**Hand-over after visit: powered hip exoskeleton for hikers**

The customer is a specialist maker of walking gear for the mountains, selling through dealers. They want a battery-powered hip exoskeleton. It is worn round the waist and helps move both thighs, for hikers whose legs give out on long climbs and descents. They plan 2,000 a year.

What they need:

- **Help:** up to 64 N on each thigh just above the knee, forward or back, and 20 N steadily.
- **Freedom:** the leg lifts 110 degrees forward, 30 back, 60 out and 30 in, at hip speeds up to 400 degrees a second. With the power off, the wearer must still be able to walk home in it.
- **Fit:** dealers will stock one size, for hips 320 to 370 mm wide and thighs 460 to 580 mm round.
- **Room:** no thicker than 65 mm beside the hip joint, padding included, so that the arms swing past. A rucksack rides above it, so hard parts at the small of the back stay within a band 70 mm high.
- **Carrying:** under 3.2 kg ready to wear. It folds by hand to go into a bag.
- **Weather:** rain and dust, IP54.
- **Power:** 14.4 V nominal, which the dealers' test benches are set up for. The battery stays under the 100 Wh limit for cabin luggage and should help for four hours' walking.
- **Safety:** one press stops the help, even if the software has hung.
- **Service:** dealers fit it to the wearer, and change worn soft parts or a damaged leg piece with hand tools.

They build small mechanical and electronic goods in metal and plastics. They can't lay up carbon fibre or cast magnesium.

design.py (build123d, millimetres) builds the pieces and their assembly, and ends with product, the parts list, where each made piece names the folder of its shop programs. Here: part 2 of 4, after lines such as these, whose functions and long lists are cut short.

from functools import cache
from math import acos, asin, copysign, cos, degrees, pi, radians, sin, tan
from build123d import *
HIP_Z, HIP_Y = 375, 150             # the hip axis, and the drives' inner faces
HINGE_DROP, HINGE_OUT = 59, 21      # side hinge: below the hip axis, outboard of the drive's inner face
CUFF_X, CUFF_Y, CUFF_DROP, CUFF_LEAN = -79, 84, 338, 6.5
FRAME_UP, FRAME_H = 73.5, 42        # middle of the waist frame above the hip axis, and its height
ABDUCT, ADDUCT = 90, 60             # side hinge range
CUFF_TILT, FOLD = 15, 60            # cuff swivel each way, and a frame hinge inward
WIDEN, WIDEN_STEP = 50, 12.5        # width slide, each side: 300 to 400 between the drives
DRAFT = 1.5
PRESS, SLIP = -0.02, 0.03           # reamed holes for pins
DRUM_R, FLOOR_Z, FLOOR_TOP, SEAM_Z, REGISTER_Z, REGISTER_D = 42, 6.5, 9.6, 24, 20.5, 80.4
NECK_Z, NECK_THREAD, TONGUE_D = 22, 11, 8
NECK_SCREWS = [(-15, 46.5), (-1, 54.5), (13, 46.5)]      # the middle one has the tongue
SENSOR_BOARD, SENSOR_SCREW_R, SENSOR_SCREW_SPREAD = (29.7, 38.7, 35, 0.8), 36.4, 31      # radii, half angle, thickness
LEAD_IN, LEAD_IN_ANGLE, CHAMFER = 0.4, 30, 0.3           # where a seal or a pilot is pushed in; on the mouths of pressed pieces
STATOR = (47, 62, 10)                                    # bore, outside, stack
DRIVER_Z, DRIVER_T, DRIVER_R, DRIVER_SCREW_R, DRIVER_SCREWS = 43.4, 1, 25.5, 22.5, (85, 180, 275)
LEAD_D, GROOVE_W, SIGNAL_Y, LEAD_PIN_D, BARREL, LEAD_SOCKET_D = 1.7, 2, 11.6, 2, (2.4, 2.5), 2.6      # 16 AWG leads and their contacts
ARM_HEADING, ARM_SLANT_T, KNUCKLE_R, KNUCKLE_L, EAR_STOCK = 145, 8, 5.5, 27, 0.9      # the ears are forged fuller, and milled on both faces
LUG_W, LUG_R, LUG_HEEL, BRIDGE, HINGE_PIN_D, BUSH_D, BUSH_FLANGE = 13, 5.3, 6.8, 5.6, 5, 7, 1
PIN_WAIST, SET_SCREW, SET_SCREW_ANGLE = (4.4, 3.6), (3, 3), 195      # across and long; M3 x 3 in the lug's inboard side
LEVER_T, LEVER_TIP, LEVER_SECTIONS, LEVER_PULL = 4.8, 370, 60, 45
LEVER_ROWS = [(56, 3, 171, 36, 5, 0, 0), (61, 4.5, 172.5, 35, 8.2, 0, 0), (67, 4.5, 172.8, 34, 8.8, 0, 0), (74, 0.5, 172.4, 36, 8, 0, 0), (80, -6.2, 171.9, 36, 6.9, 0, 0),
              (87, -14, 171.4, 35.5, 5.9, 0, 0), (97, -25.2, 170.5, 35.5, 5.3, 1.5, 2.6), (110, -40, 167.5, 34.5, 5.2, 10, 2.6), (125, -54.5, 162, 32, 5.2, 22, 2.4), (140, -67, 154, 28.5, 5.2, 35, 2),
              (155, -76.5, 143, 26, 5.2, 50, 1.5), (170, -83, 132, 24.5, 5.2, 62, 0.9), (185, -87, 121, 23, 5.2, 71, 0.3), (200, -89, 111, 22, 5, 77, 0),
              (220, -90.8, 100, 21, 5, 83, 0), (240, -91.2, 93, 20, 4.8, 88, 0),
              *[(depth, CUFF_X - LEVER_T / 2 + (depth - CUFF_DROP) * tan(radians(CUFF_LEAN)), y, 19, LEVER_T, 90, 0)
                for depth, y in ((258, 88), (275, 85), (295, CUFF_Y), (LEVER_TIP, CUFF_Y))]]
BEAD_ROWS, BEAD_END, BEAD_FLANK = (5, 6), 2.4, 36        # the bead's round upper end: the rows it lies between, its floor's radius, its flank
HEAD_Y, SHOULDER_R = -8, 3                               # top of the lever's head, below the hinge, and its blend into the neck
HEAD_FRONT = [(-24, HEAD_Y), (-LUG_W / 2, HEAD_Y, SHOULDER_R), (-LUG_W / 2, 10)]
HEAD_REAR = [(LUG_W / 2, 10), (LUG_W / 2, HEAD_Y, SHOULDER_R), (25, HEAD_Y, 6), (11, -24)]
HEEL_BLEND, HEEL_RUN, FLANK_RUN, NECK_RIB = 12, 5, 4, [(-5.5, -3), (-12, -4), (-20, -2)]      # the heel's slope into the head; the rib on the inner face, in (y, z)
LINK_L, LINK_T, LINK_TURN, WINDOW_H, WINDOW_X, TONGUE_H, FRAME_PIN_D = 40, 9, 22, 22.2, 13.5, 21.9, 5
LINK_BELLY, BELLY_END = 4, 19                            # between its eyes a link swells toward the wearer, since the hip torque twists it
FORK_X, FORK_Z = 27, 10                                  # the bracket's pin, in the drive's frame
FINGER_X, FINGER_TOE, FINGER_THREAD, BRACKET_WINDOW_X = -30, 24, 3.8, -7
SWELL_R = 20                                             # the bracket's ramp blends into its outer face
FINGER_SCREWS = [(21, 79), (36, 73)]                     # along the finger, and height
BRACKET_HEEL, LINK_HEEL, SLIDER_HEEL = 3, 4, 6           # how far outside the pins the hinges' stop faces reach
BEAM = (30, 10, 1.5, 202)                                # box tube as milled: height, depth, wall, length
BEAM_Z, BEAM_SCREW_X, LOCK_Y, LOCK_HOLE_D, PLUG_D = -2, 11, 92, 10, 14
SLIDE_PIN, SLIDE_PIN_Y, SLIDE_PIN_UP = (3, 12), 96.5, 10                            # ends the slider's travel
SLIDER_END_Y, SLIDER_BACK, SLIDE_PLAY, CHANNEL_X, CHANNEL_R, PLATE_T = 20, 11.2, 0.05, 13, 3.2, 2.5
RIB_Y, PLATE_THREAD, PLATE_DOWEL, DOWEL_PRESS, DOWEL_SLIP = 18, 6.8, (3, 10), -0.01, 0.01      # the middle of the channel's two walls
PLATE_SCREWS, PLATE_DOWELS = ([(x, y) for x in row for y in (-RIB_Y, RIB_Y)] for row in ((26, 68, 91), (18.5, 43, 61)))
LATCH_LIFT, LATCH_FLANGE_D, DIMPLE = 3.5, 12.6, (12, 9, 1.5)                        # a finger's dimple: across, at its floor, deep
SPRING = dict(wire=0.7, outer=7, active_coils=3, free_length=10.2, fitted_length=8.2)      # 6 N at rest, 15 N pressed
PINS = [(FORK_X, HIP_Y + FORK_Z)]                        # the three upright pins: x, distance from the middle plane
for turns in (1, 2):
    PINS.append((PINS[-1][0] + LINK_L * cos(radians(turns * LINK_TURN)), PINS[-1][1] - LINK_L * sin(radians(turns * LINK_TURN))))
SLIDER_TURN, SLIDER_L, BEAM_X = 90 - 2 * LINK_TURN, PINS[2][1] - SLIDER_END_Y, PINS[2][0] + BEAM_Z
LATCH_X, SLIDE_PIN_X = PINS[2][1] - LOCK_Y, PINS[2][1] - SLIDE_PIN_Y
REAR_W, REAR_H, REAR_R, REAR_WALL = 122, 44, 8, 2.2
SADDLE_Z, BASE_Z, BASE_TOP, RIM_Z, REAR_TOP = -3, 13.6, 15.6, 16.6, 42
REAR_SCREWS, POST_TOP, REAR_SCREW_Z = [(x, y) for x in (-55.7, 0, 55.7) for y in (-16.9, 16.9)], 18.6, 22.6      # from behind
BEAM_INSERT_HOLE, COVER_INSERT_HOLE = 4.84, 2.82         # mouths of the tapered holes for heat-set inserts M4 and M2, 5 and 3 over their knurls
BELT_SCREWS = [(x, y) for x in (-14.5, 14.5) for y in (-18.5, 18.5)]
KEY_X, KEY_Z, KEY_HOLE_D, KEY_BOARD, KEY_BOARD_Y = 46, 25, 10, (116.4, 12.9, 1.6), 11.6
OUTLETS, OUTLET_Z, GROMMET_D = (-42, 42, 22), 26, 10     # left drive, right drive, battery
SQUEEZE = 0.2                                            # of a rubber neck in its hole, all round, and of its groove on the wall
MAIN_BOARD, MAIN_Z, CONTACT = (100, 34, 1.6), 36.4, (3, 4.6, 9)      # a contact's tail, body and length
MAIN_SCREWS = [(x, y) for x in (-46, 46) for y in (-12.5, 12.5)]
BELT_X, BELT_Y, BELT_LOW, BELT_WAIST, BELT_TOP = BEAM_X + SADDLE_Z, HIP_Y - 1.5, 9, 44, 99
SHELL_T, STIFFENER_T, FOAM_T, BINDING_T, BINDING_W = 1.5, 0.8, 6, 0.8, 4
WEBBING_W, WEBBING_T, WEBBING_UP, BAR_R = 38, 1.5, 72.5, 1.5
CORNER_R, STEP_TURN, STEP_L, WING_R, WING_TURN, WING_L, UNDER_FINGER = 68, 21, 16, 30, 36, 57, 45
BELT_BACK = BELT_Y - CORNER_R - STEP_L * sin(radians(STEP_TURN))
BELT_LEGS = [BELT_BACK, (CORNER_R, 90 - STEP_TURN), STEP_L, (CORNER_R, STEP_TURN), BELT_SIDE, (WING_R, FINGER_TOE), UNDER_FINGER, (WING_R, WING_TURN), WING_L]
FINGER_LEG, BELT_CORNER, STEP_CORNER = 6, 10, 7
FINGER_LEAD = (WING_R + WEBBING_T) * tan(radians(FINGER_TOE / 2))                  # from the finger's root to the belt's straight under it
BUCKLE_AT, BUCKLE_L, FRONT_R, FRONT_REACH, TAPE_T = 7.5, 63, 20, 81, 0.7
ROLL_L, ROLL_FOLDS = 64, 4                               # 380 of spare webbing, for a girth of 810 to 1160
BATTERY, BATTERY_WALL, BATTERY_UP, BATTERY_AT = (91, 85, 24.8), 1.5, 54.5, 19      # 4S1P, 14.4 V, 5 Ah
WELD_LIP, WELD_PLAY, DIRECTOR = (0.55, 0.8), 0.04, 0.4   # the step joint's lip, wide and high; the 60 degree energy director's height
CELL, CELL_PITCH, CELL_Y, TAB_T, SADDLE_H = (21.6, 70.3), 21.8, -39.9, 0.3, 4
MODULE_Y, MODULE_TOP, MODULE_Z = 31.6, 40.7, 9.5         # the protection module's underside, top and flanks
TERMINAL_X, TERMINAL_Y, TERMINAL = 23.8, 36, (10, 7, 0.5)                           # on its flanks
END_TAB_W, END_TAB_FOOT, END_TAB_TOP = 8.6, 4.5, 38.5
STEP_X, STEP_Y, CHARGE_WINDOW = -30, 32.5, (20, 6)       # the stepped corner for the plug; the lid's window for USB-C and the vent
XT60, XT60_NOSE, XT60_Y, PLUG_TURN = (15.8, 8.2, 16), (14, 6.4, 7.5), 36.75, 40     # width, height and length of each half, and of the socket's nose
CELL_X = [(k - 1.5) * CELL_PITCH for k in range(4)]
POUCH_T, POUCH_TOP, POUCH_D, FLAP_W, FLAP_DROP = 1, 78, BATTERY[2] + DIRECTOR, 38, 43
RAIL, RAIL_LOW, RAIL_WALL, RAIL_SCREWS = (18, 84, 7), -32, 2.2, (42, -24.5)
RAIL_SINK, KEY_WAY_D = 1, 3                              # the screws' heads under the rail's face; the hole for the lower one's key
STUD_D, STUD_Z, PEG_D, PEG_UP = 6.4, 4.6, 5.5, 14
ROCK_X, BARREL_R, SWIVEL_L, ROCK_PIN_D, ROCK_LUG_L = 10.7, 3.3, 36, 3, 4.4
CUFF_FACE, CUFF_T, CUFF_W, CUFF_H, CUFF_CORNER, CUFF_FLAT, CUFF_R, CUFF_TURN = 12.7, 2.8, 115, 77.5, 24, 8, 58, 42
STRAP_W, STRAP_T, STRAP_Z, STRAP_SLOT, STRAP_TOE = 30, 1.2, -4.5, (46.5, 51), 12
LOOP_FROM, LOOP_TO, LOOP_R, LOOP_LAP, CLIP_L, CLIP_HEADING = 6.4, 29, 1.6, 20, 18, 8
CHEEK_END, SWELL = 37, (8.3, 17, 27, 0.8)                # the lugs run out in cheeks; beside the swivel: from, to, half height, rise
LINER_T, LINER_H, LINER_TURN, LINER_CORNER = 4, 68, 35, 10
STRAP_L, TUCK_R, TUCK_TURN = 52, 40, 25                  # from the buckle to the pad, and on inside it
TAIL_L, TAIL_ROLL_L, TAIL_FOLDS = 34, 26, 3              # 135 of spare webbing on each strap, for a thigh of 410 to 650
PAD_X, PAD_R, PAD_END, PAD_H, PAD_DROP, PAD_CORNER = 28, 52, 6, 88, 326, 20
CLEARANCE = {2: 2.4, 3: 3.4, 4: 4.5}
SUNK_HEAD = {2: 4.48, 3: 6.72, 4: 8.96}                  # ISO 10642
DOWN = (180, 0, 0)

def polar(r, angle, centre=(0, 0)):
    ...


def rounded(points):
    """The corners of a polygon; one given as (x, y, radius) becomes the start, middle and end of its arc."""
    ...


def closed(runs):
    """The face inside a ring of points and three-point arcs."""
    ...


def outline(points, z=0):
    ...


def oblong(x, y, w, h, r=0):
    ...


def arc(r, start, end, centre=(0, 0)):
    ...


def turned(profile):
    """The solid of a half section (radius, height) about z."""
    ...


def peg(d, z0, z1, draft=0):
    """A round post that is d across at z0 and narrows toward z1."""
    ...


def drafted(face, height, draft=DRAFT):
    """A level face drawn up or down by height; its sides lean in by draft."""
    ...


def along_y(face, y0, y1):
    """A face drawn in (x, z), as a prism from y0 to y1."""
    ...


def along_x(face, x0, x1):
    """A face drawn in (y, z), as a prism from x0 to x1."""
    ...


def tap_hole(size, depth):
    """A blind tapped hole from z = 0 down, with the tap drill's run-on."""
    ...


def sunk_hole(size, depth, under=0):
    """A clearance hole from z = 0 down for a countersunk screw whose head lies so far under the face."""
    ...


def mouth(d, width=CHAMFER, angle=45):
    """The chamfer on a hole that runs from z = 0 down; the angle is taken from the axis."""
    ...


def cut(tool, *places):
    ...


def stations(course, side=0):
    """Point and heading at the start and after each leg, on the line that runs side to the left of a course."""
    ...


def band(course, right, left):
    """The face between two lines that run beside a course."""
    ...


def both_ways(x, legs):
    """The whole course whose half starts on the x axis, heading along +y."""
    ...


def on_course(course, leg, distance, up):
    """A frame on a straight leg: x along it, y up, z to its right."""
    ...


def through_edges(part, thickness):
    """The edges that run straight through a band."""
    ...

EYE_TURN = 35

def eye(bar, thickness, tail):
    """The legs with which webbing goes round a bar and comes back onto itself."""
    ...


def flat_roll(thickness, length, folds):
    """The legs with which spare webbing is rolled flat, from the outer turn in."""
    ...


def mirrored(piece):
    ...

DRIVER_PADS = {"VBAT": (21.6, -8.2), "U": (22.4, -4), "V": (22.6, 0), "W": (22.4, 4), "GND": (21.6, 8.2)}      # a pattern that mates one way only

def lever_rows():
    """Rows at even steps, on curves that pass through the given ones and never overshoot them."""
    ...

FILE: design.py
def lever_side(row, side):
    """The outer (1) or inner (-1) half of a section, from one point of the dies' parting to the other."""
    depth, x, y, width, thickness, twist, bead = row
    centre = Vector(x, HINGE_DROP - depth, y - HIP_Y - HINGE_OUT)
    across, out = (Vector(cos(radians(a)), 0, sin(radians(a))) * side for a in (twist, twist + 90))
    at = lambda u, v: centre + across * u + out * v
    r, flat, floor = thickness / 2, (width - thickness) / 2, thickness / 2 - side * bead
    sole, lip = 0.06 * width + 0.6 * bead, 0.06 * width + 0.6 + 2.4 * bead

    def edge_arc(u, start, end):
        pull = 4 / 3 * tan(radians(end - start) / 4) * r
        ends = [polar(r, angle, (u, 0)) for angle in (start, end)]
        return [ends[0], polar(pull, start + 90, ends[0]), polar(pull, end - 90, ends[1]), ends[1]]

    def ramp(u0, v0, u1, v1):
        return [(u0 + (u1 - u0) * k / 3, v0 + (v1 - v0) * k / 3) for k in range(4)]

    parting = LEVER_PULL - twist
    face = [(flat, r), (lip, r), (sole, floor), (-sole, floor), (-lip, r), (-flat, r)]
    curves = [edge_arc(flat, parting, 90), *(ramp(*a, *b) for a, b in zip(face, face[1:])), edge_arc(-flat, 90, 180 + parting)]
    return [Edge.make_bezier(*(at(*point) for point in curve)) for curve in curves]


def lever_lug(half):
    """The hinge lug. Its two flanks meet the fork's floor at the ends of the range; its heel and its inner flank run out in the head at shallow angles."""
    touch, blend = degrees(acos(BRIDGE / LUG_HEEL)), degrees(acos(LUG_R / LUG_HEEL))
    upper, lower = ARM_HEADING - touch - ABDUCT, ARM_HEADING + touch + ADDUCT
    runs = [[polar(HEEL_RUN, 270 - HEEL_BLEND, polar(LUG_HEEL, -HEEL_BLEND))], arc(LUG_HEEL, -HEEL_BLEND, upper), arc(LUG_R, upper + blend, lower - blend),
            [polar(FLANK_RUN, lower - blend + 90, polar(LUG_HEEL, lower))]]
    return along_x(closed([[(y, z) for z, y in run] for run in runs]), -half, half)


def neck_rib():
    """Carries the lug on down the head's inner face."""
    (top, _), (_, crest), (foot, _) = NECK_RIB
    with BuildPart() as rib:
        add(along_x(closed([NECK_RIB, [(foot, 0)], [(top, 0)]]), -LUG_W, LUG_W))
        add(along_y(outline([(-2.5, crest - 0.5), (2.5, crest - 0.5), (LUG_W / 2, -1.5), (-LUG_W / 2, -1.5)]), foot - 1, top + 1), mode=Mode.INTERSECT)
    return rib.part


def set_screw_place(r):
    """In the middle of the lug, where the pin neither bends nor bears, r from its axis; z points out."""
    z, y = polar(r, SET_SCREW_ANGLE)
    return Location((0, y, z), (-SET_SCREW_ANGLE, 0, 0))


def rail_screws():
    """The cuff rail's two screws in the left lever's frame; z points rearward from the lever's back."""
    to_lever = (DRIVE[-1] * Pos(0, -HINGE_DROP, HINGE_OUT)).inverse()
    return [to_lever * CUFF[-1] * Plane.YZ.location * Pos(0, up, 0) for up in RAIL_SCREWS]


def lever_end(row, way):
    """What is left off the lever's upper (1) or lower (-1) end, for draft on both sides of the parting."""
    edges = lever_side(row, 1)
    ridge = Plane(edges[0] @ 0, x_dir=edges[-1] @ 1 - edges[0] @ 0, z_dir=(0, way, 0))
    return ridge * along_x(outline([(0, -0.2), (6, -1.4), (6, 2), (-6, 2), (-6, -1.4)]), -5, 45)


def bead_end(side):
    """Rounds off the groove in the outer face (1), or the rib on the inner one (-1)."""
    rows = [LEVER_ROWS[k] for k in BEAD_ROWS]
    bead = rows[1][-1] - 0.1
    start, end = (Vector(x, HINGE_DROP - depth, y - HIP_Y - HINGE_OUT + side * thickness / 2 - bead) for depth, x, y, _, thickness, _, _ in rows)
    run = end - start
    floor = closed([arc(BEAD_END, 90, 270), arc(BEAD_END, -90, 90, (run.length, 0))])
    return Plane(start, x_dir=run, z_dir=run.cross(Vector(1, 0, 0))).location * drafted(floor, bead + 1, BEAD_FLANK - 90)


@cache
def lever_blade():
    with BuildPart() as blade:
        loft([Face(Wire(lever_side(row, 1) + lever_side(row, -1))) for row in lever_rows()])
        cut(lever_end(LEVER_ROWS[-1], -1))
        add([neck_rib(), bead_end(-1)])
        cut(bead_end(1))
    return blade.part


@cache
def make_lever_left():
    """Its own frame is the left drive's, moved to the side hinge. The pin slides into the reamed eye, which has no hoop stress so, and a set screw holds it by its waist.
    64 N at the cuff give 110 MPa in the neck's blends, and rated torque gives 40."""
    with BuildPart() as lever:
        add(lever_blade())
        add(lever_lug(LUG_W / 2 + SHOULDER_R + 0.5))
        extrude(outline([*HEAD_FRONT, (-24, 10)]), 10, both=True, mode=Mode.SUBTRACT)
        extrude(outline([*HEAD_REAR, (30, -24), (30, 10)]), 10, both=True, mode=Mode.SUBTRACT)
        cut(peg(HINGE_PIN_D, -10, 10), Rot(0, 90, 0))
        cut(peg(SET_SCREW[0], 0, LUG_HEEL), set_screw_place(0))
        cut(peg(4, -LEVER_T - 1, 1), *rail_screws())
    return lever.part


def make_lever_right():
    return mirrored(make_lever_left())


# ================================================================ waist frame
EYE_R = LINK_T / 2


def fork_end(x, z, heel=BRACKET_HEEL):
    """The end of a fork's rail from above: round toward the wearer, so that it folds, and square outside, where it stops."""
    return [arc(EYE_R, 270, 360, (x, z)), [(x + EYE_R, z + heel)], [(x + EYE_R - (EYE_R - heel) / tan(radians(LINK_TURN)), z + EYE_R)]]


def shoulder(turn, z):
    """(x, z) on the face that meets the rails of the link in front."""
    return (EYE_R + 0.02 - z * sin(radians(turn))) / cos(radians(turn)), z


def two_sided(face, up, down, draft=DRAFT):
    """A face at z = 0, drafted both ways from there."""
    return drafted(face, up, draft).fuse(drafted(face, -down, draft))


def tongue(length, deep=EYE_R, draft=DRAFT):
    """Its inner face leaves the eye at a tangent, and lies so deep at its root."""
    reach = (length ** 2 + deep ** 2) ** 0.5
    ramp = degrees(acos(EYE_R / reach) - acos(deep / reach))
    with BuildPart() as nose:
        add(two_sided(outline(oblong(0, 0, 40, TONGUE_H)), EYE_R, deep, draft))
        add(along_y(closed([arc(EYE_R, 90, 270 - ramp), [(length, -deep)], [(length, EYE_R)]]), -20, 20), mode=Mode.INTERSECT)
    return nose.part


def window(x, y):
    """The outline of a fork's window from its round front end at x, going round clockwise."""
    r = WINDOW_H / 2
    return [[(50, y - r)], arc(r, 270, 90, (x + r, y)), [(50, y + r)]]


def pin_bore(d, x=0, y=0, z=0):
    return Location((x, y, z), (90, 0, 0)) * peg(d, -FRAME_H, FRAME_H)


def make_frame_link():
    """Milled all round from plate, in a temper that bears the pressed pin's hoop stress in the wet, once the eye is reamed to 5.00. Its belly starts with a chamfer, which clears the hip bracket when the chain is folded."""
    half, deep, foot = FRAME_H / 2, EYE_R + LINK_BELLY, shoulder(LINK_TURN, -EYE_R)
    crest = foot[0] + LINK_BELLY
    with BuildPart() as link:
        add(two_sided(closed([[(0, half)], [(0, -half)], [(50, -half)], *window(WINDOW_X, 0), [(50, half)]]), EYE_R, deep, 0))
        add(along_y(closed([[shoulder(LINK_TURN, EYE_R)], [foot], [(crest, -deep)], [(BELLY_END, -deep)], *fork_end(LINK_L, 0, LINK_HEEL)]), -half - 1, half + 1), mode=Mode.INTERSECT)
        add(tongue(crest, deep, 0))
        cut(pin_bore(FRAME_PIN_D + PRESS))
        cut(pin_bore(FRAME_PIN_D + SLIP, LINK_L))
    return link.part


def bracket_underside():
    """The bracket's face toward the wearer, in (x, z) from the finger's root to the fork's end; the dies part on it."""
    return [[(FINGER_X, 0)], [(FORK_X - 6, 0)], [(FORK_X - 1.5, FORK_Z - EYE_R)], fork_end(FORK_X, FORK_Z)[0]]


def bracket_pockets():
    return [drafted(outline(oblong(2.5, FRAME_UP + 16, 33, 5.4, 2.4)), 11.5, 3),
            drafted(outline([(-25.5, 92.2, 1.5), (-15, 62, 1.5), (-9.3, 62, 1.5), (-9.3, 84.6, 1.5), (-16.3, 84.6, 1), (-16.3, 92.2, 1.5)]), 7, 3)]


@cache
def bracket_casting():
    """The left hip bracket, in the left drive's frame."""
    top, low, outer = FRAME_UP + FRAME_H / 2, FRAME_UP - FRAME_H / 2, FORK_Z + EYE_R
    front = rounded([(50, top), (-40, top, 10), (-83.5, 75.5, 3), (-83.5, 51.5, 5), (-42, 69.5, 6), (-29, 52, 8), (-29, 44, 4), (-22, 36)])
    foot = [[(-22, 36), (0, 42.2), (20.5, 36.9)], [(20.5, low)], [(50, low)]]
    side_view = closed([*front, *foot, *window(BRACKET_WINDOW_X, FRAME_UP)])
    crease = [(-29.6, top + 1), (-14.5, low - 1)]
    swell = [outline([*((x + ramp, y) for x, y in crease), (45, low - 1), (45, top + 1)], z) for ramp, z in ((0, FLOOR_Z), (13, outer))]
    seat = [(-27.3, 25), (20.8, 25), (20.8, 56.7, 6.2), (-3, 61.2, 50), (-27.3, 56.7, 6.2)]
    with BuildPart() as finger:
        add(drafted(side_view, FLOOR_Z))
        fillet(finger.edges().group_by(Axis.Z)[-1].filter_by(lambda e: e.center().X < foot[0][0][0] or e.center().Y > top - 0.5), 1.2)
        add(along_y(outline([(-90, 0), (FINGER_X, 0), (FINGER_X, FLOOR_Z), (-90, FLOOR_Z)]), 30, 100), mode=Mode.INTERSECT)
    toe = tan(radians(FINGER_TOE))
    with BuildPart() as bracket:
        loft(swell, ruled=True)
        fillet(bracket.edges().group_by(Axis.Z)[-1].sort_by(Axis.X)[0], SWELL_R)
        cut(drafted(outline(seat, FLOOR_Z), 9, -DRAFT))
        add(drafted(outline(oblong(0, 65, 100, 70)), FLOOR_Z, 0))
        add(drafted(side_view, outer), mode=Mode.INTERSECT)
        add(along_y(closed([*bracket_underside(), *fork_end(FORK_X, FORK_Z)[1:], [(FINGER_X, outer)]]), 30, 100), mode=Mode.INTERSECT)
        add(finger.part.transform_geometry(Matrix([[1, 0, 0, 0], [0, 1, 0, 0], [toe, 0, 1, -FINGER_X * toe]])))
        add(Pos(*NECK_SCREWS[1]) * peg(TONGUE_D - 0.1, FLOOR_Z, FLOOR_Z + 1.6, 3))
        cut(bracket_pockets())
    return bracket.part


def finger_screws():
    """On the finger's inner face; z points to the wearer."""
    return [Pos(FINGER_X, up, 0) * Rot(0, -FINGER_TOE, 0) * Location((-along, 0, 0), DOWN) for along, up in FINGER_SCREWS]


@cache
def make_hip_bracket_left():
    with BuildPart() as bracket:
        add(bracket_casting())
        cut(pin_bore(FRAME_PIN_D + SLIP, FORK_X, FRAME_UP, FORK_Z))
        cut(sunk_hole(4, 9, 0.1), *[Location((x, y, 0), DOWN) for x, y in NECK_SCREWS])
        cut(tap_hole(3, FINGER_THREAD), *finger_screws())
    return bracket.part


def make_hip_bracket_right():
    return mirrored(make_hip_bracket_left())


SEAT_Z, CHANNEL_Z, CHANNEL_H = BEAM_Z - SLIDE_PLAY, BEAM_Z + BEAM[1] + SLIDE_PLAY, BEAM[0] + 2 * SLIDE_PLAY
LOCK_HOLES = [(LATCH_X + k * WIDEN_STEP, 0) for k in range(round(WIDEN / WIDEN_STEP) + 1)]


def channel(stock=0):
    """The slider's way for the beam, open toward the middle of the back."""
    x0, x1, half = CHANNEL_X + stock, SLIDER_L + 5, CHANNEL_H / 2 - stock
    return drafted(outline([(x0, -half, CHANNEL_R), (x1, -half), (x1, half), (x0, half, CHANNEL_R)], -EYE_R - 1), CHANNEL_Z - stock + EYE_R + 1, 2 if stock else 0)


def slider_pockets():
    return [drafted(outline(oblong(9.1, way * y, 4.2, h, 1.6), -EYE_R - 1), 11, 3) for way in (-1, 1) for y, h in ((5, 8), (15.2, 7))]


@cache
def slider_casting():
    back = [(SLIDER_L + 1, SLIDER_BACK), (11, SLIDER_BACK, 8), shoulder(SLIDER_TURN, SLIDER_HEEL)]
    across, floor, deep = DIMPLE
    with BuildPart() as crest:
        add(drafted(outline(oblong(6, 0, 12, TONGUE_H)), SLIDER_BACK))
        add(along_y(outline([*back, (back[-1][0], 0), (SLIDER_L + 1, 0)]), -22, 22), mode=Mode.INTERSECT)
    with BuildPart() as slider:
        add(two_sided(outline(oblong(SLIDER_L / 2, 0, SLIDER_L, FRAME_H)), SLIDER_BACK, EYE_R))
        add(along_y(outline([*back, shoulder(SLIDER_TURN, -EYE_R), (CHANNEL_X - 0.6, -EYE_R), (CHANNEL_X - 0.4, SEAT_Z - 0.4), (SLIDER_L + 1, SEAT_Z - 0.4)]), -22, 22), mode=Mode.INTERSECT)
        add([tongue(12), crest.part])
        cut([channel(0.3), *slider_pockets()])
        cut(turned([(0, SLIDER_BACK), (across / 2, SLIDER_BACK), (floor / 2, SLIDER_BACK - deep), (0, SLIDER_BACK - deep)]), *LOCK_HOLES)
    return slider.part


STOP_SLOT, STOP_SLOT_Z = (SLIDE_PIN_X + WIDEN / 2, SLIDE_PIN_UP, WIDEN + SLIDE_PIN[0] + 0.04, SLIDE_PIN[0] + 0.4), BEAM_Z + SLIDE_PIN[1] + 0.15      # middle, length, width; floor
DOWEL_DEPTH = PLATE_DOWEL[1] - PLATE_T + 0.3


def make_slider():
    """The chain's last link; it slides on the beam, whose button snaps into one of its holes"""
    with BuildPart() as slider:
        add(slider_casting())
        cut(channel())
        cut(along_y(outline([(CHANNEL_X, -6), (SLIDER_L + 1, -6), (SLIDER_L + 1, SEAT_Z), (CHANNEL_X, SEAT_Z)]), -22, 22))
        cut(pin_bore(FRAME_PIN_D + PRESS))
        cut(peg(LOCK_HOLE_D, 0, SLIDER_BACK), *LOCK_HOLES)
        with BuildSketch(), Locations(STOP_SLOT[:2]):
            SlotOverall(*STOP_SLOT[2:])
        extrude(amount=STOP_SLOT_Z, mode=Mode.SUBTRACT)
        cut(tap_hole(2, PLATE_THREAD), *[Location((x, y, SEAT_Z), DOWN) for x, y in PLATE_SCREWS])
        cut([peg(PLATE_DOWEL[0] + DOWEL_PRESS, -DOWEL_DEPTH, 0), mouth(PLATE_DOWEL[0], 0.2)], *[Location((x, y, SEAT_Z), DOWN) for x, y in PLATE_DOWELS])
    return slider.part


def plate_outline():
    return oblong((CHANNEL_X + 0.4 + SLIDER_L) / 2, 0, SLIDER_L - CHANNEL_X - 0.4, FRAME_H, 2)


def make_slider_plate():
    """Closes the slider's channel to a box; z = 0 lies on the slider. Where the beam is drawn out, six dowels in reamed holes pass the hip torque's shear,
    and the screws only hold the plate down. The holes are reamed through plate and slider together, so the two stay a numbered pair"""
    with BuildPart() as plate:
        extrude(outline(plate_outline()), PLATE_T)
        cut(sunk_hole(2, PLATE_T), *[(x, y, PLATE_T) for x, y in PLATE_SCREWS])
        cut(peg(PLATE_DOWEL[0] + DOWEL_SLIP, 0, PLATE_T), *PLATE_DOWELS)
    return plate.part


def latch_room():
    return peg(SPRING["outer"] + 0.5, BEAM[2] + LATCH_LIFT, BEAM[2] + SPRING["fitted_length"], 0.6)


def make_width_latch():
    """A snap button in the beam, whose front face is z = 0. Its flanks are square to the slide, so no pull cams it out,
    and it lies flush in the slider's back, so only a fingertip, pushing it 3 deep, frees it"""
    _, depth, wall, _ = BEAM
    r, foot, top = LOCK_HOLE_D / 2 - 0.1, wall + LATCH_LIFT, SLIDER_BACK - BEAM_Z
    with BuildPart() as latch:
        revolve(Plane.XZ * outline([(0, foot), (LATCH_FLANGE_D / 2, foot), (LATCH_FLANGE_D / 2 - 0.1, depth - wall), (r, depth - wall), (r - 0.06, top, 0.8), (0, top)]), Axis.Z)
        cut(latch_room())
    return latch.part


def make_latch_spring():
    with BuildPart() as spring:
        add(peg(SPRING["outer"], 0, SPRING["fitted_length"]))
        cut(peg(SPRING["outer"] - 2 * SPRING["wire"], 0, SPRING["fitted_length"]))
    return spring.part


BUTTONS, SLIDE_PINS = [(way * LOCK_Y, 0) for way in (-1, 1)], [(way * SLIDE_PIN_Y, -way * SLIDE_PIN_UP) for way in (-1, 1)]
BEAM_SCREWS = [(way * BEAM_SCREW_X, 0) for way in (-1, 1)]


def make_centre_beam():
    """Milled all round, so that the sliders run with 0.1 of play. The buttons go in through its front wall"""
    height, depth, wall, length = BEAM
    with BuildPart() as beam:
        add(along_x(outline(oblong(0, depth / 2, height, depth)), -length / 2, length / 2))
        cut(along_x(outline(oblong(0, depth / 2, height - 2 * wall, depth - 2 * wall)), -length / 2, length / 2))
        cut(peg(LOCK_HOLE_D, depth / 2, depth), *BUTTONS)
        cut(peg(PLUG_D, 0, depth / 2), *BUTTONS)
        cut(peg(SLIDE_PIN[0] + PRESS, 0, depth), *SLIDE_PINS)
        cut(peg(CLEARANCE[4], depth / 2, depth), *BEAM_SCREWS)
        cut(peg(8, 0, depth / 2), *BEAM_SCREWS)
    return beam.part


# ================================================================ rear unit
def make_rear_base():
    """The rear housing's lid, with the saddle for the beam and the bosses for the belt"""
    with BuildPart() as base:
        add(drafted(outline(oblong(0, 0, REAR_W, REAR_H, REAR_R), BASE_TOP), BASE_Z - BASE_TOP))
        for way in (-1, 1):
            add(drafted(outline(oblong(0, way * (BEAM[0] / 2 + 1.1), 2 * SLIDER_END_Y - 2, 2, 0.6), BASE_Z), SADDLE_Z - BASE_Z, 0.6))
        with Locations(*BELT_SCREWS):
            add(peg(6.4, BASE_Z, SADDLE_Z, 0.6))
        cut(peg(2.5, SADDLE_Z, BASE_Z, 0.55), *BELT_SCREWS)
        with GridLocations(2 * BEAM_SCREW_X, 1, 2, 1):
            add([peg(9.4, BASE_Z, BEAM[1], 1), peg(9.4, BASE_TOP, 19.4, 1)])
            add(peg(BEAM_INSERT_HOLE, BEAM[1], 17.4, 0.55), mode=Mode.SUBTRACT)
        with Locations(*REAR_SCREWS):
            add(peg(5.2, BASE_TOP, POST_TOP, 0.6))           # the posts locate the cover and set the gasket's squeeze
            add(peg(COVER_INSERT_HOLE, POST_TOP, POST_TOP - 4, 0.55), mode=Mode.SUBTRACT)
    return base.part


def gasket_opening():
    x, y, lobe_x, lobe_y = REAR_W / 2 - 3, REAR_H / 2 - 3, REAR_SCREWS[-1][0] - 4.4, REAR_SCREWS[-1][1] - 4.6
    quarter = [(x, lobe_y - 2.5, 1), (lobe_x, lobe_y - 2.5, 2), (lobe_x, y, 1), (4.6, y, 1), (4.6, lobe_y, 2)]
    return [(i * u, j * v, r) for i, j, way in ((1, 1, 1), (-1, 1, -1), (-1, -1, 1), (1, -1, -1)) for u, v, r in quarter[::way]]


GASKET_T, GASKET_HOLE_D = 1.5, 5.2                       # closed-cell foam, squeezed to 1 by about 0.1 N a millimetre of rim


def make_rear_gasket():
    with BuildPart() as gasket:
        extrude(outline(oblong(0, 0, REAR_W, REAR_H, REAR_R)), GASKET_T)
        extrude(outline(gasket_opening()), GASKET_T, mode=Mode.SUBTRACT)
        cut(peg(GASKET_HOLE_D, 0, GASKET_T), *REAR_SCREWS)
    return gasket.part


def rear_wall(x, z, way):
    """A frame on the rear cover's top (1) or bottom (-1) wall; z points out."""
    return Location((x, way * (REAR_H / 2 - (z - RIM_Z) * tan(radians(DRAFT))), z), (-way * (90 - DRAFT), 0, 0))


def rear_holes(way, length=5):
    """The holes for the keys (1) or the cables (-1)."""
    d, z, places = (KEY_HOLE_D, KEY_Z, (-KEY_X, KEY_X)) if way > 0 else (GROMMET_D, OUTLET_Z, OUTLETS)
    return [Location((x, way * (REAR_H / 2 - 3), z), (-way * 90, 0, 0)) * peg(d, 0, length) for x in places]

@cache
def rear_room():
    ceiling, board_end = REAR_TOP - REAR_WALL, RIM_Z + KEY_BOARD[1]
    with BuildPart() as room:
        add(drafted(outline(oblong(0, 0, REAR_W - 2 * REAR_WALL, REAR_H - 2 * REAR_WALL, REAR_R - REAR_WALL), RIM_Z), ceiling - RIM_Z))
        fillet(room.edges().group_by(Axis.Z)[-1], 2.8)
        for x, y in REAR_SCREWS:
            cut(drafted(outline(oblong(copysign(57.9, x) if x else 0, copysign(19.15, y), 11.8 if x else 8.4, 11.8, 3), ceiling), RIM_Z - ceiling, 0.5))
        for way in (-1, 1):
            cut(drafted(outline(oblong(way * 58, KEY_BOARD_Y - 0.95, 7, 1.8, 0.5), ceiling), RIM_Z - ceiling, 0.5))
            cut(drafted(outline(oblong(way * 58, KEY_BOARD_Y + 1, 6, 3.6), ceiling), board_end - ceiling, 0.5))
        cut(peg(5, ceiling, MAIN_Z, 1), *MAIN_SCREWS)
    return room.part


@cache
def rear_shell():
    """The rear cover before the side cores make its holes."""
    with BuildPart() as cover:
        add(drafted(outline(oblong(0, 0, REAR_W, REAR_H, REAR_R), RIM_Z), REAR_TOP - RIM_Z))
        fillet(cover.edges().group_by(Axis.Z)[-1], 5)
        cut(rear_room())
        cut([peg(5.4, RIM_Z, POST_TOP, 0.6), peg(CLEARANCE[2], POST_TOP, REAR_SCREW_Z, 0.55), peg(4.7, REAR_TOP, REAR_SCREW_Z, 0.55)], *REAR_SCREWS)
        cut(peg(1.75, MAIN_Z, REAR_TOP - 0.7), *MAIN_SCREWS)
    return cover.part


def make_rear_cover():
    with BuildPart() as cover:
        add(rear_shell())
        cut(rear_holes(1) + rear_holes(-1))
    return cover.part


KEY_TOP, KEY_SKIN, KEY_BORE, KEY_HOLLOW, KEY_STUB = 6.5, 0.8, 8, 9.6, (5, 2.2)
PLUNGER_D, PLUNGER_WALL, PLUNGER_TOP, PLUNGER_FOOT = 7.4, 1.3, 5.2, -5.8      # it ends 0.3 over the switch (PTS810, 2.5 high) on the key board


def make_key_cap():
    """Translucent silicone, 50 Shore A; the lamps on the key board shine through it. Its neck is squeezed in the hole, and its groove pinches the wall.
    Its thin top is the plunger's seal and spring: about 4 N and 0.5 of stroke trip the switch."""
    neck, outer, inner = KEY_HOLE_D / 2 + SQUEEZE, -SQUEEZE / 2, SQUEEZE / 2 - REAR_WALL
    bore, hollow, skin, stub, tip = KEY_BORE / 2, KEY_HOLLOW / 2, KEY_TOP - KEY_SKIN, KEY_STUB[0] / 2, PLUNGER_TOP - KEY_STUB[1]
    with BuildPart() as cap:
        revolve(Plane.XZ * outline([(0, KEY_TOP), (6.2, KEY_TOP, 1.2), (6.5, outer), (neck, outer), (neck, inner), (neck + 0.7, inner), (neck - 0.3, inner - 1.3),
                                    (bore + 0.1, inner - 1.3), (bore, 0.5), (hollow, 2), (hollow - 0.1, skin, 0.4), (stub + 0.6, skin), (stub + 0.5, PLUNGER_TOP),
                                    (stub + 0.05, PLUNGER_TOP), (stub, tip + 0.4), (stub - 0.3, tip), (0, tip)]), Axis.Z)
    return cap.part


def plunger_room():
    return peg(PLUNGER_D - 2 * PLUNGER_WALL, PLUNGER_TOP, PLUNGER_FOOT + PLUNGER_WALL, 1)


def make_key_plunger():
    """A rigid clear cup, pushed onto the stub in the key cap and guided in its neck. Its flat foot covers the switch however the cap is pressed"""
    with BuildPart() as plunger:
        add(peg(PLUNGER_D, PLUNGER_TOP, PLUNGER_FOOT, 1))
        fillet(plunger.edges().group_by(Axis.Z)[0], 0.5)
        cut(plunger_room())
    return plunger.part


def bare_board(face, thickness, *holes):
    """Each set of holes is a diameter and its places."""
    with BuildPart() as board:
        extrude(face, thickness)
        for d, places in holes:
            cut(peg(d, 0, thickness), *places)
    return board.part


def main_outline():
    """Notched for the cover's two middle posts."""
    x, y = MAIN_BOARD[0] / 2, MAIN_BOARD[1] / 2
    side = [(x, y, 2), (4.8, y), (4.8, 12.7, 2), (-4.8, 12.7, 2), (-4.8, y), (-x, y, 2)]
    return outline(side + [(-u, -v, *r) for u, v, *r in side])


def key_outline():
    return outline(oblong(0, 0, *KEY_BOARD[:2], 1))


def driver_outline():
    return Face(Wire.make_circle(DRIVER_R))


def encoder_outline():
    inner, outer, half, _ = SENSOR_BOARD
    return closed([arc(outer, -half, half), arc(inner, half, -half)])


MAIN_PADS = [(x + way * beside, 2) for x, way in zip(OUTLETS, (1, -1, 1)) for beside in (-3, 3)]      # plus and minus of each cable
MAIN_PAD_D, DRIVER_PAD_D, CAN_SOCKET_Y = CONTACT[0] + 0.15, LEAD_SOCKET_D + 0.05, -4.5
DRIVER_HOLES = [polar(DRIVER_SCREW_R, angle) for angle in DRIVER_SCREWS]
DRIVER_SOCKETS, ENCODER_SOCKET = [(20, 62), (20, -62)], (34.3, -4)      # radius and angle: CAN and thermistor, output encoder; the encoder's own
ENCODER_HOLES = [polar(SENSOR_SCREW_R, way * SENSOR_SCREW_SPREAD) for way in (-1, 1)]


def make_main_board():
    return bare_board(main_outline(), MAIN_BOARD[2], (2.2, MAIN_SCREWS), (MAIN_PAD_D, MAIN_PADS))


def make_key_board():
    return bare_board(key_outline(), KEY_BOARD[2])


def make_driver_board():
    return bare_board(driver_outline(), DRIVER_T, (2.2, DRIVER_HOLES), (DRIVER_PAD_D, DRIVER_PADS.values()))


def make_encoder_board():
    return bare_board(encoder_outline(), SENSOR_BOARD[3], (2.2, ENCODER_HOLES))


# ================================================================ belt and battery
# The belt's pieces are drawn round the hip axis's middle. Its course runs from the left wing's end round the back.
BELT = both_ways(BELT_X, BELT_LEGS)
BELT_MIDDLE = len(BELT_LEGS) - 1
BELT_LAYERS = {"binding": (-BINDING_T, 0), "shell": (0, SHELL_T), "stiffener": (SHELL_T, SHELL_T + STIFFENER_T), "foam": (SHELL_T + STIFFENER_T, SHELL_T + STIFFENER_T + FOAM_T)}


def belt_panel(right, left, inset=0):
    """The belt's outline between two offsets: deep over the hips, narrow at the back."""
    whole = both_ways(BELT_X, [*BELT_LEGS[:-1], WING_L - inset])
    waist = both_ways(BELT_X, [*BELT_LEGS[:2], STEP_L / 2 + inset])
    with BuildPart() as panel:
        extrude(Pos(0, 0, BELT_LOW + inset) * band(whole, right, left), BELT_TOP - BELT_LOW - 2 * inset)
        extrude(band(waist, right - 1, left + 1), BELT_WAIST + inset, mode=Mode.SUBTRACT)
        fillet([e for e in through_edges(panel.part, left - right) if e.center().X < 0], BELT_CORNER - inset)
        fillet([e for e in through_edges(panel.part, left - right) if e.center().X > 0], STEP_CORNER - inset)
    return panel.part


def belt_holes(layer):
    """Leg, distance along it, height and diameter: the screws to the rear base pass, and the heads of those in the fingers sink in."""
    holes = [(BELT_MIDDLE, BELT_BACK + x, FRAME_UP + y, 8 if layer == "foam" else 3.2) for x, y in BELT_SCREWS]
    for along, up in FINGER_SCREWS:
        holes += [(BELT_MIDDLE + FINGER_LEG, along - FINGER_LEAD, up, 9), (BELT_MIDDLE - FINGER_LEG, UNDER_FINGER - along + FINGER_LEAD, up, 9)]
    return holes


def belt_layer(layer):
    with BuildPart() as sheet:
        add(belt_panel(*BELT_LAYERS[layer]))
        for leg, distance, up, d in belt_holes(layer):
            cut(peg(d, -12, 2), on_course(BELT, leg, distance, up))
    return sheet.part


def make_belt_shell():
    return belt_layer("shell")


def make_belt_stiffener():
    return belt_layer("stiffener")


def make_belt_foam():
    return belt_layer("foam")


def make_belt_binding():
    """The tape that is sewn round the belt's edge; only its outer leg"""
    with BuildPart() as binding:
        add(belt_panel(*BELT_LAYERS["binding"]))
        cut(belt_panel(-BINDING_T - 0.5, 0.5, BINDING_W))
    return binding.part


def eye_length(bar, thickness):
    _, slant, (back, _), _ = eye(bar, thickness, 0)
    return (bar + back) * sin(radians(EYE_TURN)) + slant * cos(radians(EYE_TURN))


def waist_straps():
    """The courses of the left and the right strap, from their fingers to the buckle and back. The webbing lies to their right.
    The right one is doubled back through the ladder lock, and its spare length is rolled flat.
    The left one is a thin tape that returns to the finger; both layers are stitched together and pass under both screws."""
    (x, y), heading = stations(BELT)[BELT_MIDDLE + FINGER_LEG]
    to_wing = [UNDER_FINGER, (WING_R, WING_TURN)]
    turn = 90 - FINGER_TOE - WING_TURN
    corner_y = stations(((x, y), heading, [*to_wing, FRONT_REACH, (FRONT_R, turn)]))[-1][0][1]
    front, aside = 2 * corner_y, (WEBBING_T + 0.1) / sin(radians(turn))
    last = FRONT_REACH - BUCKLE_AT - BUCKLE_L - aside * cos(radians(turn)) - eye_length(BAR_R + 0.1, WEBBING_T)
    right = (x, y), heading, [*to_wing, FRONT_REACH, (FRONT_R, turn), front + aside, (FRONT_R, turn), *eye(BAR_R + 0.1, WEBBING_T, last)[::-1],
                              last + eye_length(BAR_R + 0.1, WEBBING_T), (FRONT_R - 0.1, -turn), corner_y + aside + ROLL_L / 2, *flat_roll(WEBBING_T, ROLL_L, ROLL_FOLDS)]
    start, bar, between = polar(TAPE_T, heading - 90, (x, y)), BAR_R + 0.5, WING_R + TAPE_T
    left = (start[0], -start[1]), -heading, [UNDER_FINGER, (between, -WING_TURN), BUCKLE_AT, *eye(bar, TAPE_T, BUCKLE_AT - eye_length(bar, TAPE_T)), (between + 0.1, WING_TURN), UNDER_FINGER]
    return {"left": (left, -TAPE_T, 0), "right": (right, -WEBBING_T, 0)}


def waist_strap(side):
    course, right, left = waist_straps()[side]
    with BuildPart() as strap:
        extrude(Pos(0, 0, WEBBING_UP) * band(course, right, left), WEBBING_W / 2, both=True)
        cut(peg(3.2, -2, 2), *[on_course(course, 0, along - FINGER_LEAD, up) for along, up in FINGER_SCREWS])
    return strap.part


def make_waist_strap_left():
    return waist_strap("left")


def make_waist_strap_right():
    return waist_strap("right")


ROLL_T = 4 * WEBBING_T + (ROLL_FOLDS - 1) * (WEBBING_T + 0.1) + WEBBING_T + 0.1      # the front of the strap with its roll


BATTERY_R, BATTERY_CORNERS = 11, (4.5, 2.2)              # its upright edges; its upper and lower ones
POUCH_LEGS = [BATTERY[0] / 2 - BATTERY_R, (BATTERY_R, 90), POUCH_D - 2 * BATTERY_R, (BATTERY_R, 90)]
POUCH = (0, -POUCH_D / 2), 0, [*POUCH_LEGS, 2 * POUCH_LEGS[0], *POUCH_LEGS[1:], POUCH_LEGS[0] - 0.2]
POUCH_H = POUCH_TOP - BATTERY_UP + BATTERY[1] / 2


def make_pouch_sleeve():
    with BuildPart() as sleeve:
        extrude(band(POUCH, -POUCH_T, 0), POUCH_H)
    return sleeve.part


FLAP_R, FLAP_UP = 4.5, BATTERY[1] - POUCH_H
FLAP = ((POUCH_H - BATTERY[1] / 2, -BATTERY[2] / 2), 0, [FLAP_UP - FLAP_R, (FLAP_R, 90), POUCH_D + POUCH_T - 2 * FLAP_R, (FLAP_R, 90), FLAP_DROP - FLAP_R]), -POUCH_T, 0, FLAP_W, 0


def make_pouch_flap():
    """Goes from the pouch's back over the battery, and closes on its front; x points up, and y away from the wearer."""
    return soft_panel(*FLAP)


def pouch_floor_outline():
    return oblong(0, 0, BATTERY[0] + 2 * POUCH_T, POUCH_D + 2 * POUCH_T, BATTERY_R + POUCH_T)


def make_pouch_floor():
    with BuildPart() as floor:
        extrude(outline(pouch_floor_outline()), POUCH_T)
    return floor.part


def battery_rim(inset):
    """The pack's outline on its seam. The upper corner toward the back is stepped for the plug"""
    x, y, step_x, step_y = BATTERY[0] / 2 - inset, BATTERY[1] / 2 - inset, STEP_X + inset, STEP_Y - inset
    high, low = (r - inset for r in BATTERY_CORNERS)
    return outline([(-x, -y, low), (x, -y, low), (x, y, high), (step_x, y), (step_x, step_y), (-x, step_y)])


def battery_form(wall):
    width, height, depth = BATTERY
    with BuildPart() as form:
        add(drafted(outline(oblong(0, 0, width - 2 * wall, height - 2 * wall)), depth / 2 - wall, 1))
        fillet(form.edges().group_by(Axis.Z)[-1].filter_by(Axis.Y), BATTERY_R - wall)
        for end, r in zip((-1, 0), BATTERY_CORNERS):
            fillet(form.edges().group_by(Axis.Z)[-1].filter_by(Axis.X).sort_by(Axis.Y)[end], r - wall)
        cut(drafted(outline(oblong(STEP_X + wall - 10, STEP_Y - wall + 10, 20, 20)), depth / 2, -1))
    return form.part


def cell_saddles():
    """Ribs between the cells, which are bedded on them in silicone. They end 1.4 short of the sense leads' sleeves"""
    floor = BATTERY[2] / 2 - BATTERY_WALL + 0.1
    with BuildPart() as saddles:
        with Locations(*[Location((x, y, floor), DOWN) for x in (-CELL_PITCH, 0, CELL_PITCH) for y in (-28, -4, 20)]):
            add(drafted(outline(oblong(0, 0, 12, 1.3)), SADDLE_H, 1))
        cut(peg(CELL[0] + 0.2, -40, 40), *[Location((x, 0, 0), (90, 0, 0)) for x in CELL_X])
    return saddles.part


@cache
def battery_half():
    with BuildPart() as half:
        add(battery_form(0))
        cut(battery_form(BATTERY_WALL))
        add(cell_saddles())
    return half.part


def socket_window():
    """In the step's upright wall, for the XT60 socket."""
    width, height, _ = XT60
    face = outline(oblong(STEP_X + 1, XT60_Y, 4, height + 0.2))
    return drafted(face, width / 2 + 0.1, 0.6).fuse(drafted(face, -2, 0))


def charge_window(play=0):
    return drafted(outline(oblong(0, TERMINAL_Y, *(size - 2 * play for size in CHARGE_WINDOW), 1.5), MODULE_Z), BATTERY[2] / 2 - MODULE_Z, 1)


def make_battery_shell():
    """The half toward the wearer. Its lip centres the lid and hides the weld's flash."""
    wide, high = WELD_LIP
    with BuildPart() as shell:
        add(battery_form(0).mirror(Plane.XY))
        add(drafted(battery_rim(-1), -high, 0), mode=Mode.INTERSECT)
        cut(drafted(battery_rim(wide), -high, -1))
        add(battery_half())
        cut(socket_window())
    return mirrored(shell.part)


def make_battery_lid():
    """Its tongue carries the energy director. It is drawn standing on that ridge, which the ultrasonic weld melts down until the seam is shut."""
    tongue_from = WELD_LIP[0] + WELD_PLAY
    crest, foot = (tongue_from + BATTERY_WALL) / 2, DIRECTOR * tan(radians(30)) + 0.05
    with BuildPart() as rebate:
        extrude(battery_rim(-1), WELD_LIP[1])
        cut(drafted(battery_rim(tongue_from), WELD_LIP[1], -1))
    with BuildPart() as lid:
        add(drafted(battery_rim(crest - foot), -DIRECTOR, 30))
        cut(drafted(battery_rim(crest + foot), -DIRECTOR, -30))
        add(battery_half())
        cut([rebate.part, socket_window(), charge_window()])
    return lid.part


END_TAB_BEND = MODULE_Z - TAB_T                          # from the cell's axis to the bend, whose inner radius is one thickness


def end_tab_outline(reach):
    """About its cell's axis. The foot keeps 1.2 off the next cell's sleeve."""
    near, far, foot = TERMINAL_X - END_TAB_W / 2 - CELL_X[-1], TERMINAL_X + END_TAB_W / 2 - CELL_X[-1], END_TAB_FOOT
    return [(near, reach), (near, END_TAB_BEND - 0.7), (0.8 - foot, -foot, 1), (foot, -foot, 1), (foot, foot, 1), (far, END_TAB_BEND - 0.7), (far, reach)]


def make_end_tab():
    """Carries the pack's plus or minus. Its foot is welded onto the end cell, and its leg onto a terminal on the module's flank, both in the open"""
    (near, _), *_, (far, _) = end_tab_outline(0)
    leg = (END_TAB_BEND, TAB_T), 0, [(TAB_T, 90), END_TAB_TOP - CELL_Y - CELL[1] - 2 * TAB_T]
    with BuildPart() as tab:
        extrude(outline(end_tab_outline(END_TAB_BEND)), TAB_T)
        add(along_x(band(leg, -TAB_T, 0), near, far))
    return tab.part


# ================================================================ thigh cuff
def rail_room():
    width, length, depth = RAIL
    with BuildPart() as room:
        add(drafted(outline(oblong(0, RAIL_LOW + length / 2, width - 2 * RAIL_WALL, length - 2 * RAIL_WALL, 1.5)), depth - RAIL_WALL))
        cut(peg(9.6, depth - RAIL_WALL, 0, DRAFT), *[(0, up) for up in RAIL_SCREWS])
    return room.part


def make_cuff_rail():
    """Screwed to the lever's back; z points rearward. The curved slot ends the swivel's range."""
    width, length, depth = RAIL
    r, swing = PEG_D / 2 + 0.2, CUFF_TILT - degrees(0.18 / PEG_UP)
    with BuildPart() as rail:
        add(drafted(outline(oblong(0, RAIL_LOW + length / 2, width, length, 3)), depth))
        fillet(rail.edges().group_by(Axis.Z)[-1], 1)
        cut(rail_room())
        cut(sunk_hole(4, depth, RAIL_SINK), *[(0, up, depth) for up in RAIL_SCREWS])
        cut(peg(STUD_D + 0.2, depth - RAIL_WALL, depth))
        with BuildSketch(Plane.XY.offset(depth - RAIL_WALL)):
            SlotArc(Edge.make_three_point_arc(*arc(PEG_UP, 90 - swing, 90 + swing)), 2 * r)
        extrude(amount=RAIL_WALL, mode=Mode.SUBTRACT)
    return rail.part


SWIVEL_Z = RAIL[2] + 0.2


def swivel_bores(length=15):
    return [Location((0, way * 3.5, ROCK_X), (-way * 90, 0, 0)) * peg(ROCK_PIN_D + 0.2, 0, length) for way in (-1, 1)]


@cache
def swivel_block():
    """Its sloping wings stop the shell's rocking."""
    wing = lambda x: (x, ROCK_X + (CUFF_FACE - ROCK_X) / cos(radians(CUFF_TILT)) - abs(x) * tan(radians(CUFF_TILT)))
    with BuildPart() as swivel:
        add(along_y(closed([[wing(-8)], [(-8, SWIVEL_Z)], [(8, SWIVEL_Z)], [wing(8)], [wing(0)]]), -20, 20))
        add(along_y(closed([arc(BARREL_R, 0, 180, (0, ROCK_X))]), -20, 20))
        add(drafted(outline(oblong(0, 0, 15, SWIVEL_L, 1), SWIVEL_Z), 8, 1), mode=Mode.INTERSECT)
        add([peg(STUD_D, SWIVEL_Z, STUD_Z), Pos(0, PEG_UP) * peg(PEG_D, SWIVEL_Z, SWIVEL_Z - 2.2)])
        cut(peg(2.3, STUD_Z, ROCK_X + BARREL_R))
    return swivel.part


def make_cuff_swivel():
    with BuildPart() as swivel:
        add(swivel_block())
        cut(swivel_bores())
    return swivel.part


CUFF_COURSE = both_ways(CUFF_FACE, [CUFF_FLAT, (CUFF_R, -CUFF_TURN), 24])


def cuff_bores(length=CUFF_H / 2):
    """Tight on the pin in the lug, and free through its cheek."""
    start, lug, r = SWIVEL_L / 2, SWIVEL_L / 2 + 0.2 + ROCK_LUG_L, ROCK_PIN_D / 2
    bore = turned([(0, start), (r - 0.015, start), (r - 0.015, lug), (r + 0.1, lug + CHAMFER), (r + 0.1 + length * tan(radians(0.55)), start + length), (0, start + length)])
    return [Location((ROCK_X, 0, 0), (turn, 0, 0)) * bore for turn in (180, 0)]


@cache
def cuff_plate():
    """The shell before the side cores make its pin holes."""
    seen = lambda points, x, depth, draft: Plane.YZ * drafted(outline(points, x), depth, draft)
    foot, top, root = SWIVEL_L / 2 + 0.2, SWIVEL_L / 2 + 0.2 + ROCK_LUG_L, CUFF_FACE + 0.5
    near, far, half, rise = SWELL
    with BuildPart() as lug:
        add(seen([(-5, foot), (5, foot), (5, top), (2.8, CHEEK_END), (-2.8, CHEEK_END), (-5, top)], root, -7, 1))
        extrude(closed([[(root, BARREL_R + 0.4)], arc(BARREL_R, 98, 262, (ROCK_X, 0)), [(root, -BARREL_R - 0.4)]]), 40, mode=Mode.INTERSECT)
        cut(along_y(outline([(ROCK_X - BARREL_R - 0.2, top), (CUFF_FACE + 0.1, CHEEK_END), (CUFF_FACE + 0.1, 41), (0, 41), (0, top)]), -6, 6))
    with BuildPart() as swell:
        extrude(band(CUFF_COURSE, -0.5, rise), half, both=True)
        add(Plane.YZ * drafted(closed([[(near, -half + 1)], [(near + 2, -half + 1), (far, 0), (near + 2, half - 1)], [(near, half - 1)]]), 20, -1), mode=Mode.INTERSECT)
    with BuildPart() as shell:
        extrude(band(CUFF_COURSE, -CUFF_T, 0), CUFF_H, both=True)
        add(seen(oblong(0, 0, CUFF_W + 0.4, CUFF_H + 1, CUFF_CORNER), 48, -40, 1), mode=Mode.INTERSECT)
        add([lug.part, lug.part.mirror(Plane.XY), swell.part, swell.part.mirror(Plane.XZ)])
        cut(seen(oblong(0, 0, 8.6, SWIVEL_L + 0.3), CUFF_FACE + CUFF_T + 0.1, -4, -1))
        cut([peg(KEY_WAY_D, ROCK_X, ROCK_X + way * 6, -1) for way in (-1, 1)], Pos(0, 0, RAIL_SCREWS[1]) * Plane.YZ.location)
        for way in (-1, 1):
            cut(seen(oblong(way * sum(STRAP_SLOT) / 2, STRAP_Z, STRAP_SLOT[1] - STRAP_SLOT[0] - 0.2, STRAP_W + 3, 1.5), 38, -14, -1))
    return shell.part


def make_cuff_shell():
    with BuildPart() as shell:
        add(cuff_plate())
        cut(cuff_bores())
    return shell.part


def soft_panel(course, right, left, height, corner):
    with BuildPart() as panel:
        extrude(band(course, right, left), height / 2, both=True)
        for (point, heading), inward in zip(stations(course)[::len(course[2])], (0, 180)) if corner else []:
            waste = outline(oblong(corner / 2 - 1, 0, corner + 2, height + 2)) - outline(oblong(2 * corner, 0, 4 * corner, height, corner))
            cut(along_y(waste.face(), -15, 15), Location((*point, 0), heading + inward))
    return panel.part


LINER = both_ways(CUFF_FACE, [CUFF_FLAT, (CUFF_R, -LINER_TURN), LINER_T + 1]), -CUFF_T - LINER_T, -CUFF_T, LINER_H, LINER_CORNER
LOOP_L = LOOP_TO - LOOP_FROM
LOOP = ((LOOP_L - 2.2, LOOP_R), 180, [LOOP_L - 2.2, (LOOP_R, 180), LOOP_L - 0.4, (LOOP_R + (STRAP_T + 0.1) / 2, 180), LOOP_LAP + 1.8]), -STRAP_T, 0, STRAP_W, 0

# ---------------------------------------------------------------- frames
FRAME_Z = HIP_Z + FRAME_UP
DRIVE = {s: Plane((0, s * HIP_Y, HIP_Z), x_dir=(-s, 0, 0), z_dir=(0, s, 0)).location for s in (-1, 1)}
CUFF = {s: Location((CUFF_X, s * CUFF_Y, HIP_Z - CUFF_DROP), (0, -CUFF_LEAN, 0)) for s in (-1, 1)}
REAR = Pos(BEAM_X, 0, FRAME_Z) * Plane.YZ.location
WAIST = Pos(0, 0, HIP_Z)


def chain(s, k):
    """The frame of the piece whose tongue sits on pin k: two links, then the slider."""
    heading = (LINK_TURN, 2 * LINK_TURN, 90)[k]
    along, out = polar(1, heading), polar(1, 90 - heading)
    return Plane((PINS[k][0], s * PINS[k][1], FRAME_Z), x_dir=(along[0], -s * along[1], 0), z_dir=(out[0], s * out[1], 0)).location


# Shell, loop, buckle, strap and pad follow one another round the +y side of the thigh.
SHELL_END, SHELL_HEADING = stations(CUFF_COURSE, -CUFF_T / 2)[-2]
LOOP_AT = Location((*polar(LOOP_FROM, SHELL_HEADING, SHELL_END), 0), SHELL_HEADING)
FIRST_BAR = polar(LOOP_TO, SHELL_HEADING, SHELL_END)
CLIP_AT = Location((*FIRST_BAR, 0), CLIP_HEADING)
STRAP_AT = Location((*polar(CLIP_L, CLIP_HEADING, FIRST_BAR), 0), 180 - STRAP_TOE)
STRAP_LEGS = [(TUCK_R, TUCK_TURN), STRAP_L, *eye(LOOP_R, STRAP_T, TAIL_L), *flat_roll(STRAP_T, TAIL_ROLL_L, TAIL_FOLDS)]
STRAP = (polar(TUCK_R, 270 - TUCK_TURN, (-STRAP_L, TUCK_R - LOOP_R)), -TUCK_TURN, STRAP_LEGS), -STRAP_T, 0, STRAP_W, 0
STRAP_END = (CUFF[1] * Pos(0, 0, STRAP_Z) * STRAP_AT * Pos(-STRAP_L + PAD_END / 2, -LOOP_R - STRAP_T, 0)).position
PAD_FLAT = STRAP_END.Y - CUFF_Y - (PAD_R - SHELL_T - (STRAP_END.X - PAD_X) * sin(radians(STRAP_TOE))) / cos(radians(STRAP_TOE))
PAD_COURSE = both_ways(PAD_R, [PAD_FLAT, (PAD_R, 90 - STRAP_TOE), PAD_END])
PAD_COVER = PAD_COURSE, 0, SHELL_T, PAD_H, PAD_CORNER
PAD_FOAM = PAD_COURSE, SHELL_T, SHELL_T + FOAM_T, PAD_H, PAD_CORNER


def make_cuff_liner():
    with BuildPart() as liner:
        add(soft_panel(*LINER))
        cut(peg(KEY_WAY_D + 1, CUFF_FACE, CUFF_FACE + 10), Pos(0, 0, RAIL_SCREWS[1]) * Plane.YZ.location)
    return liner.part


def make_strap_loop():
    """Its ends lap, and are bar-tacked together between the shell's edge and the buckle."""
    return soft_panel(*LOOP)


def make_thigh_strap():
    """Doubled back through the ladder lock. Its spare length is rolled flat behind it, and clings to itself with hook-and-loop tape"""
    return soft_panel(*STRAP)


def make_thigh_pad_cover():
    return soft_panel(*PAD_COVER)


def make_thigh_pad_foam():
    return soft_panel(*PAD_FOAM)


# ================================================================ bought parts
def tube(bore, outside, length):
    with BuildPart() as part:
        revolve(Plane.XZ * outline(oblong((bore + outside) / 4, length / 2, (outside - bore) / 2, length)), Axis.Z)
    return part.part


def insert(d, length):
    return turned(oblong(d / 2 + 0.25, -length / 2, 0.5, length))


def inner_ring(bore, outside, width):
    return tube(bore, bore + 0.32 * (outside - bore), width)


def outer_ring(bore, outside, width):
    inside, r = (bore + 0.32 * (outside - bore)) / 2 + 0.2, outside / 2
    return turned([(inside, 0), (r - 0.3, 0), (r, 0.3), (r, width - 0.3), (r - 0.3, width), (inside, width)])


def dowel(d, length):
    lead = d / 10
    return turned([(0, 0), (d / 2 - lead, 0), (d / 2, lead), (d / 2, length - lead), (d / 2 - lead, length), (0, length)])


def screw(kind, d, length):
    r = d / 2
    tip = [(0, -length), (0.76 * r, -length), (r, 0.12 * d - length)]
    if kind == "ISO10642":
        top, profile = 0, [*tip, (r, r - SUNK_HEAD[d] / 2), (SUNK_HEAD[d] / 2, 0)]
    elif kind == "ISO4026":
        top, profile = 0, [*tip, (r, 0)]
    else:
        head, top, crown = {("ISO4762", 2): (3.8, 2, 3.5), ("ISO4762", 4): (7, 4, 6.3), ("ISO7380", 3): (5.7, 1.65, 2.6), ("ISO7045", 2): (4, 1.6, 2.4),
                            ("TAPPING", 2.2): (4.2, 1.83, 2.8), ("TAPPING", 2.9): (5.5, 2.41, 3.6)}[kind, d]
        if kind == "TAPPING":
            tip = [(0, -length), (0.2 * r, -length), (r, 0.8 * d - length)]
        profile = [*tip, (r, 0), (head / 2, 0), (head / 2, top * (0.9 if kind == "ISO4762" else 0.4)), (crown / 2, top)]
    with BuildPart() as part:
        revolve(Plane.XZ * outline([*profile, (0, top)]), Axis.Z)
        with BuildSketch(Plane.XY.offset(top)):
            if kind in ("TAPPING", "ISO7045"):
                Rectangle(0.9 * d, 0.25 * d)
                Rectangle(0.25 * d, 0.9 * d)
            else:
                RegularPolygon((0.29 if kind == "ISO4026" else 0.38) * d, 6)
        extrude(amount=-0.4 * d, mode=Mode.SUBTRACT)
    return part.part


def make_stator():
    """24 wound teeth."""
    bore, outside, stack = STATOR
    with BuildPart() as stator:
        add(tube(bore, outside, stack))
        with PolarLocations(27.6, 24):
            add(Solid.make_box(3.8, 5.8, stack + 4, Plane((-1.9, -2.9, -2))))
    return stator.part
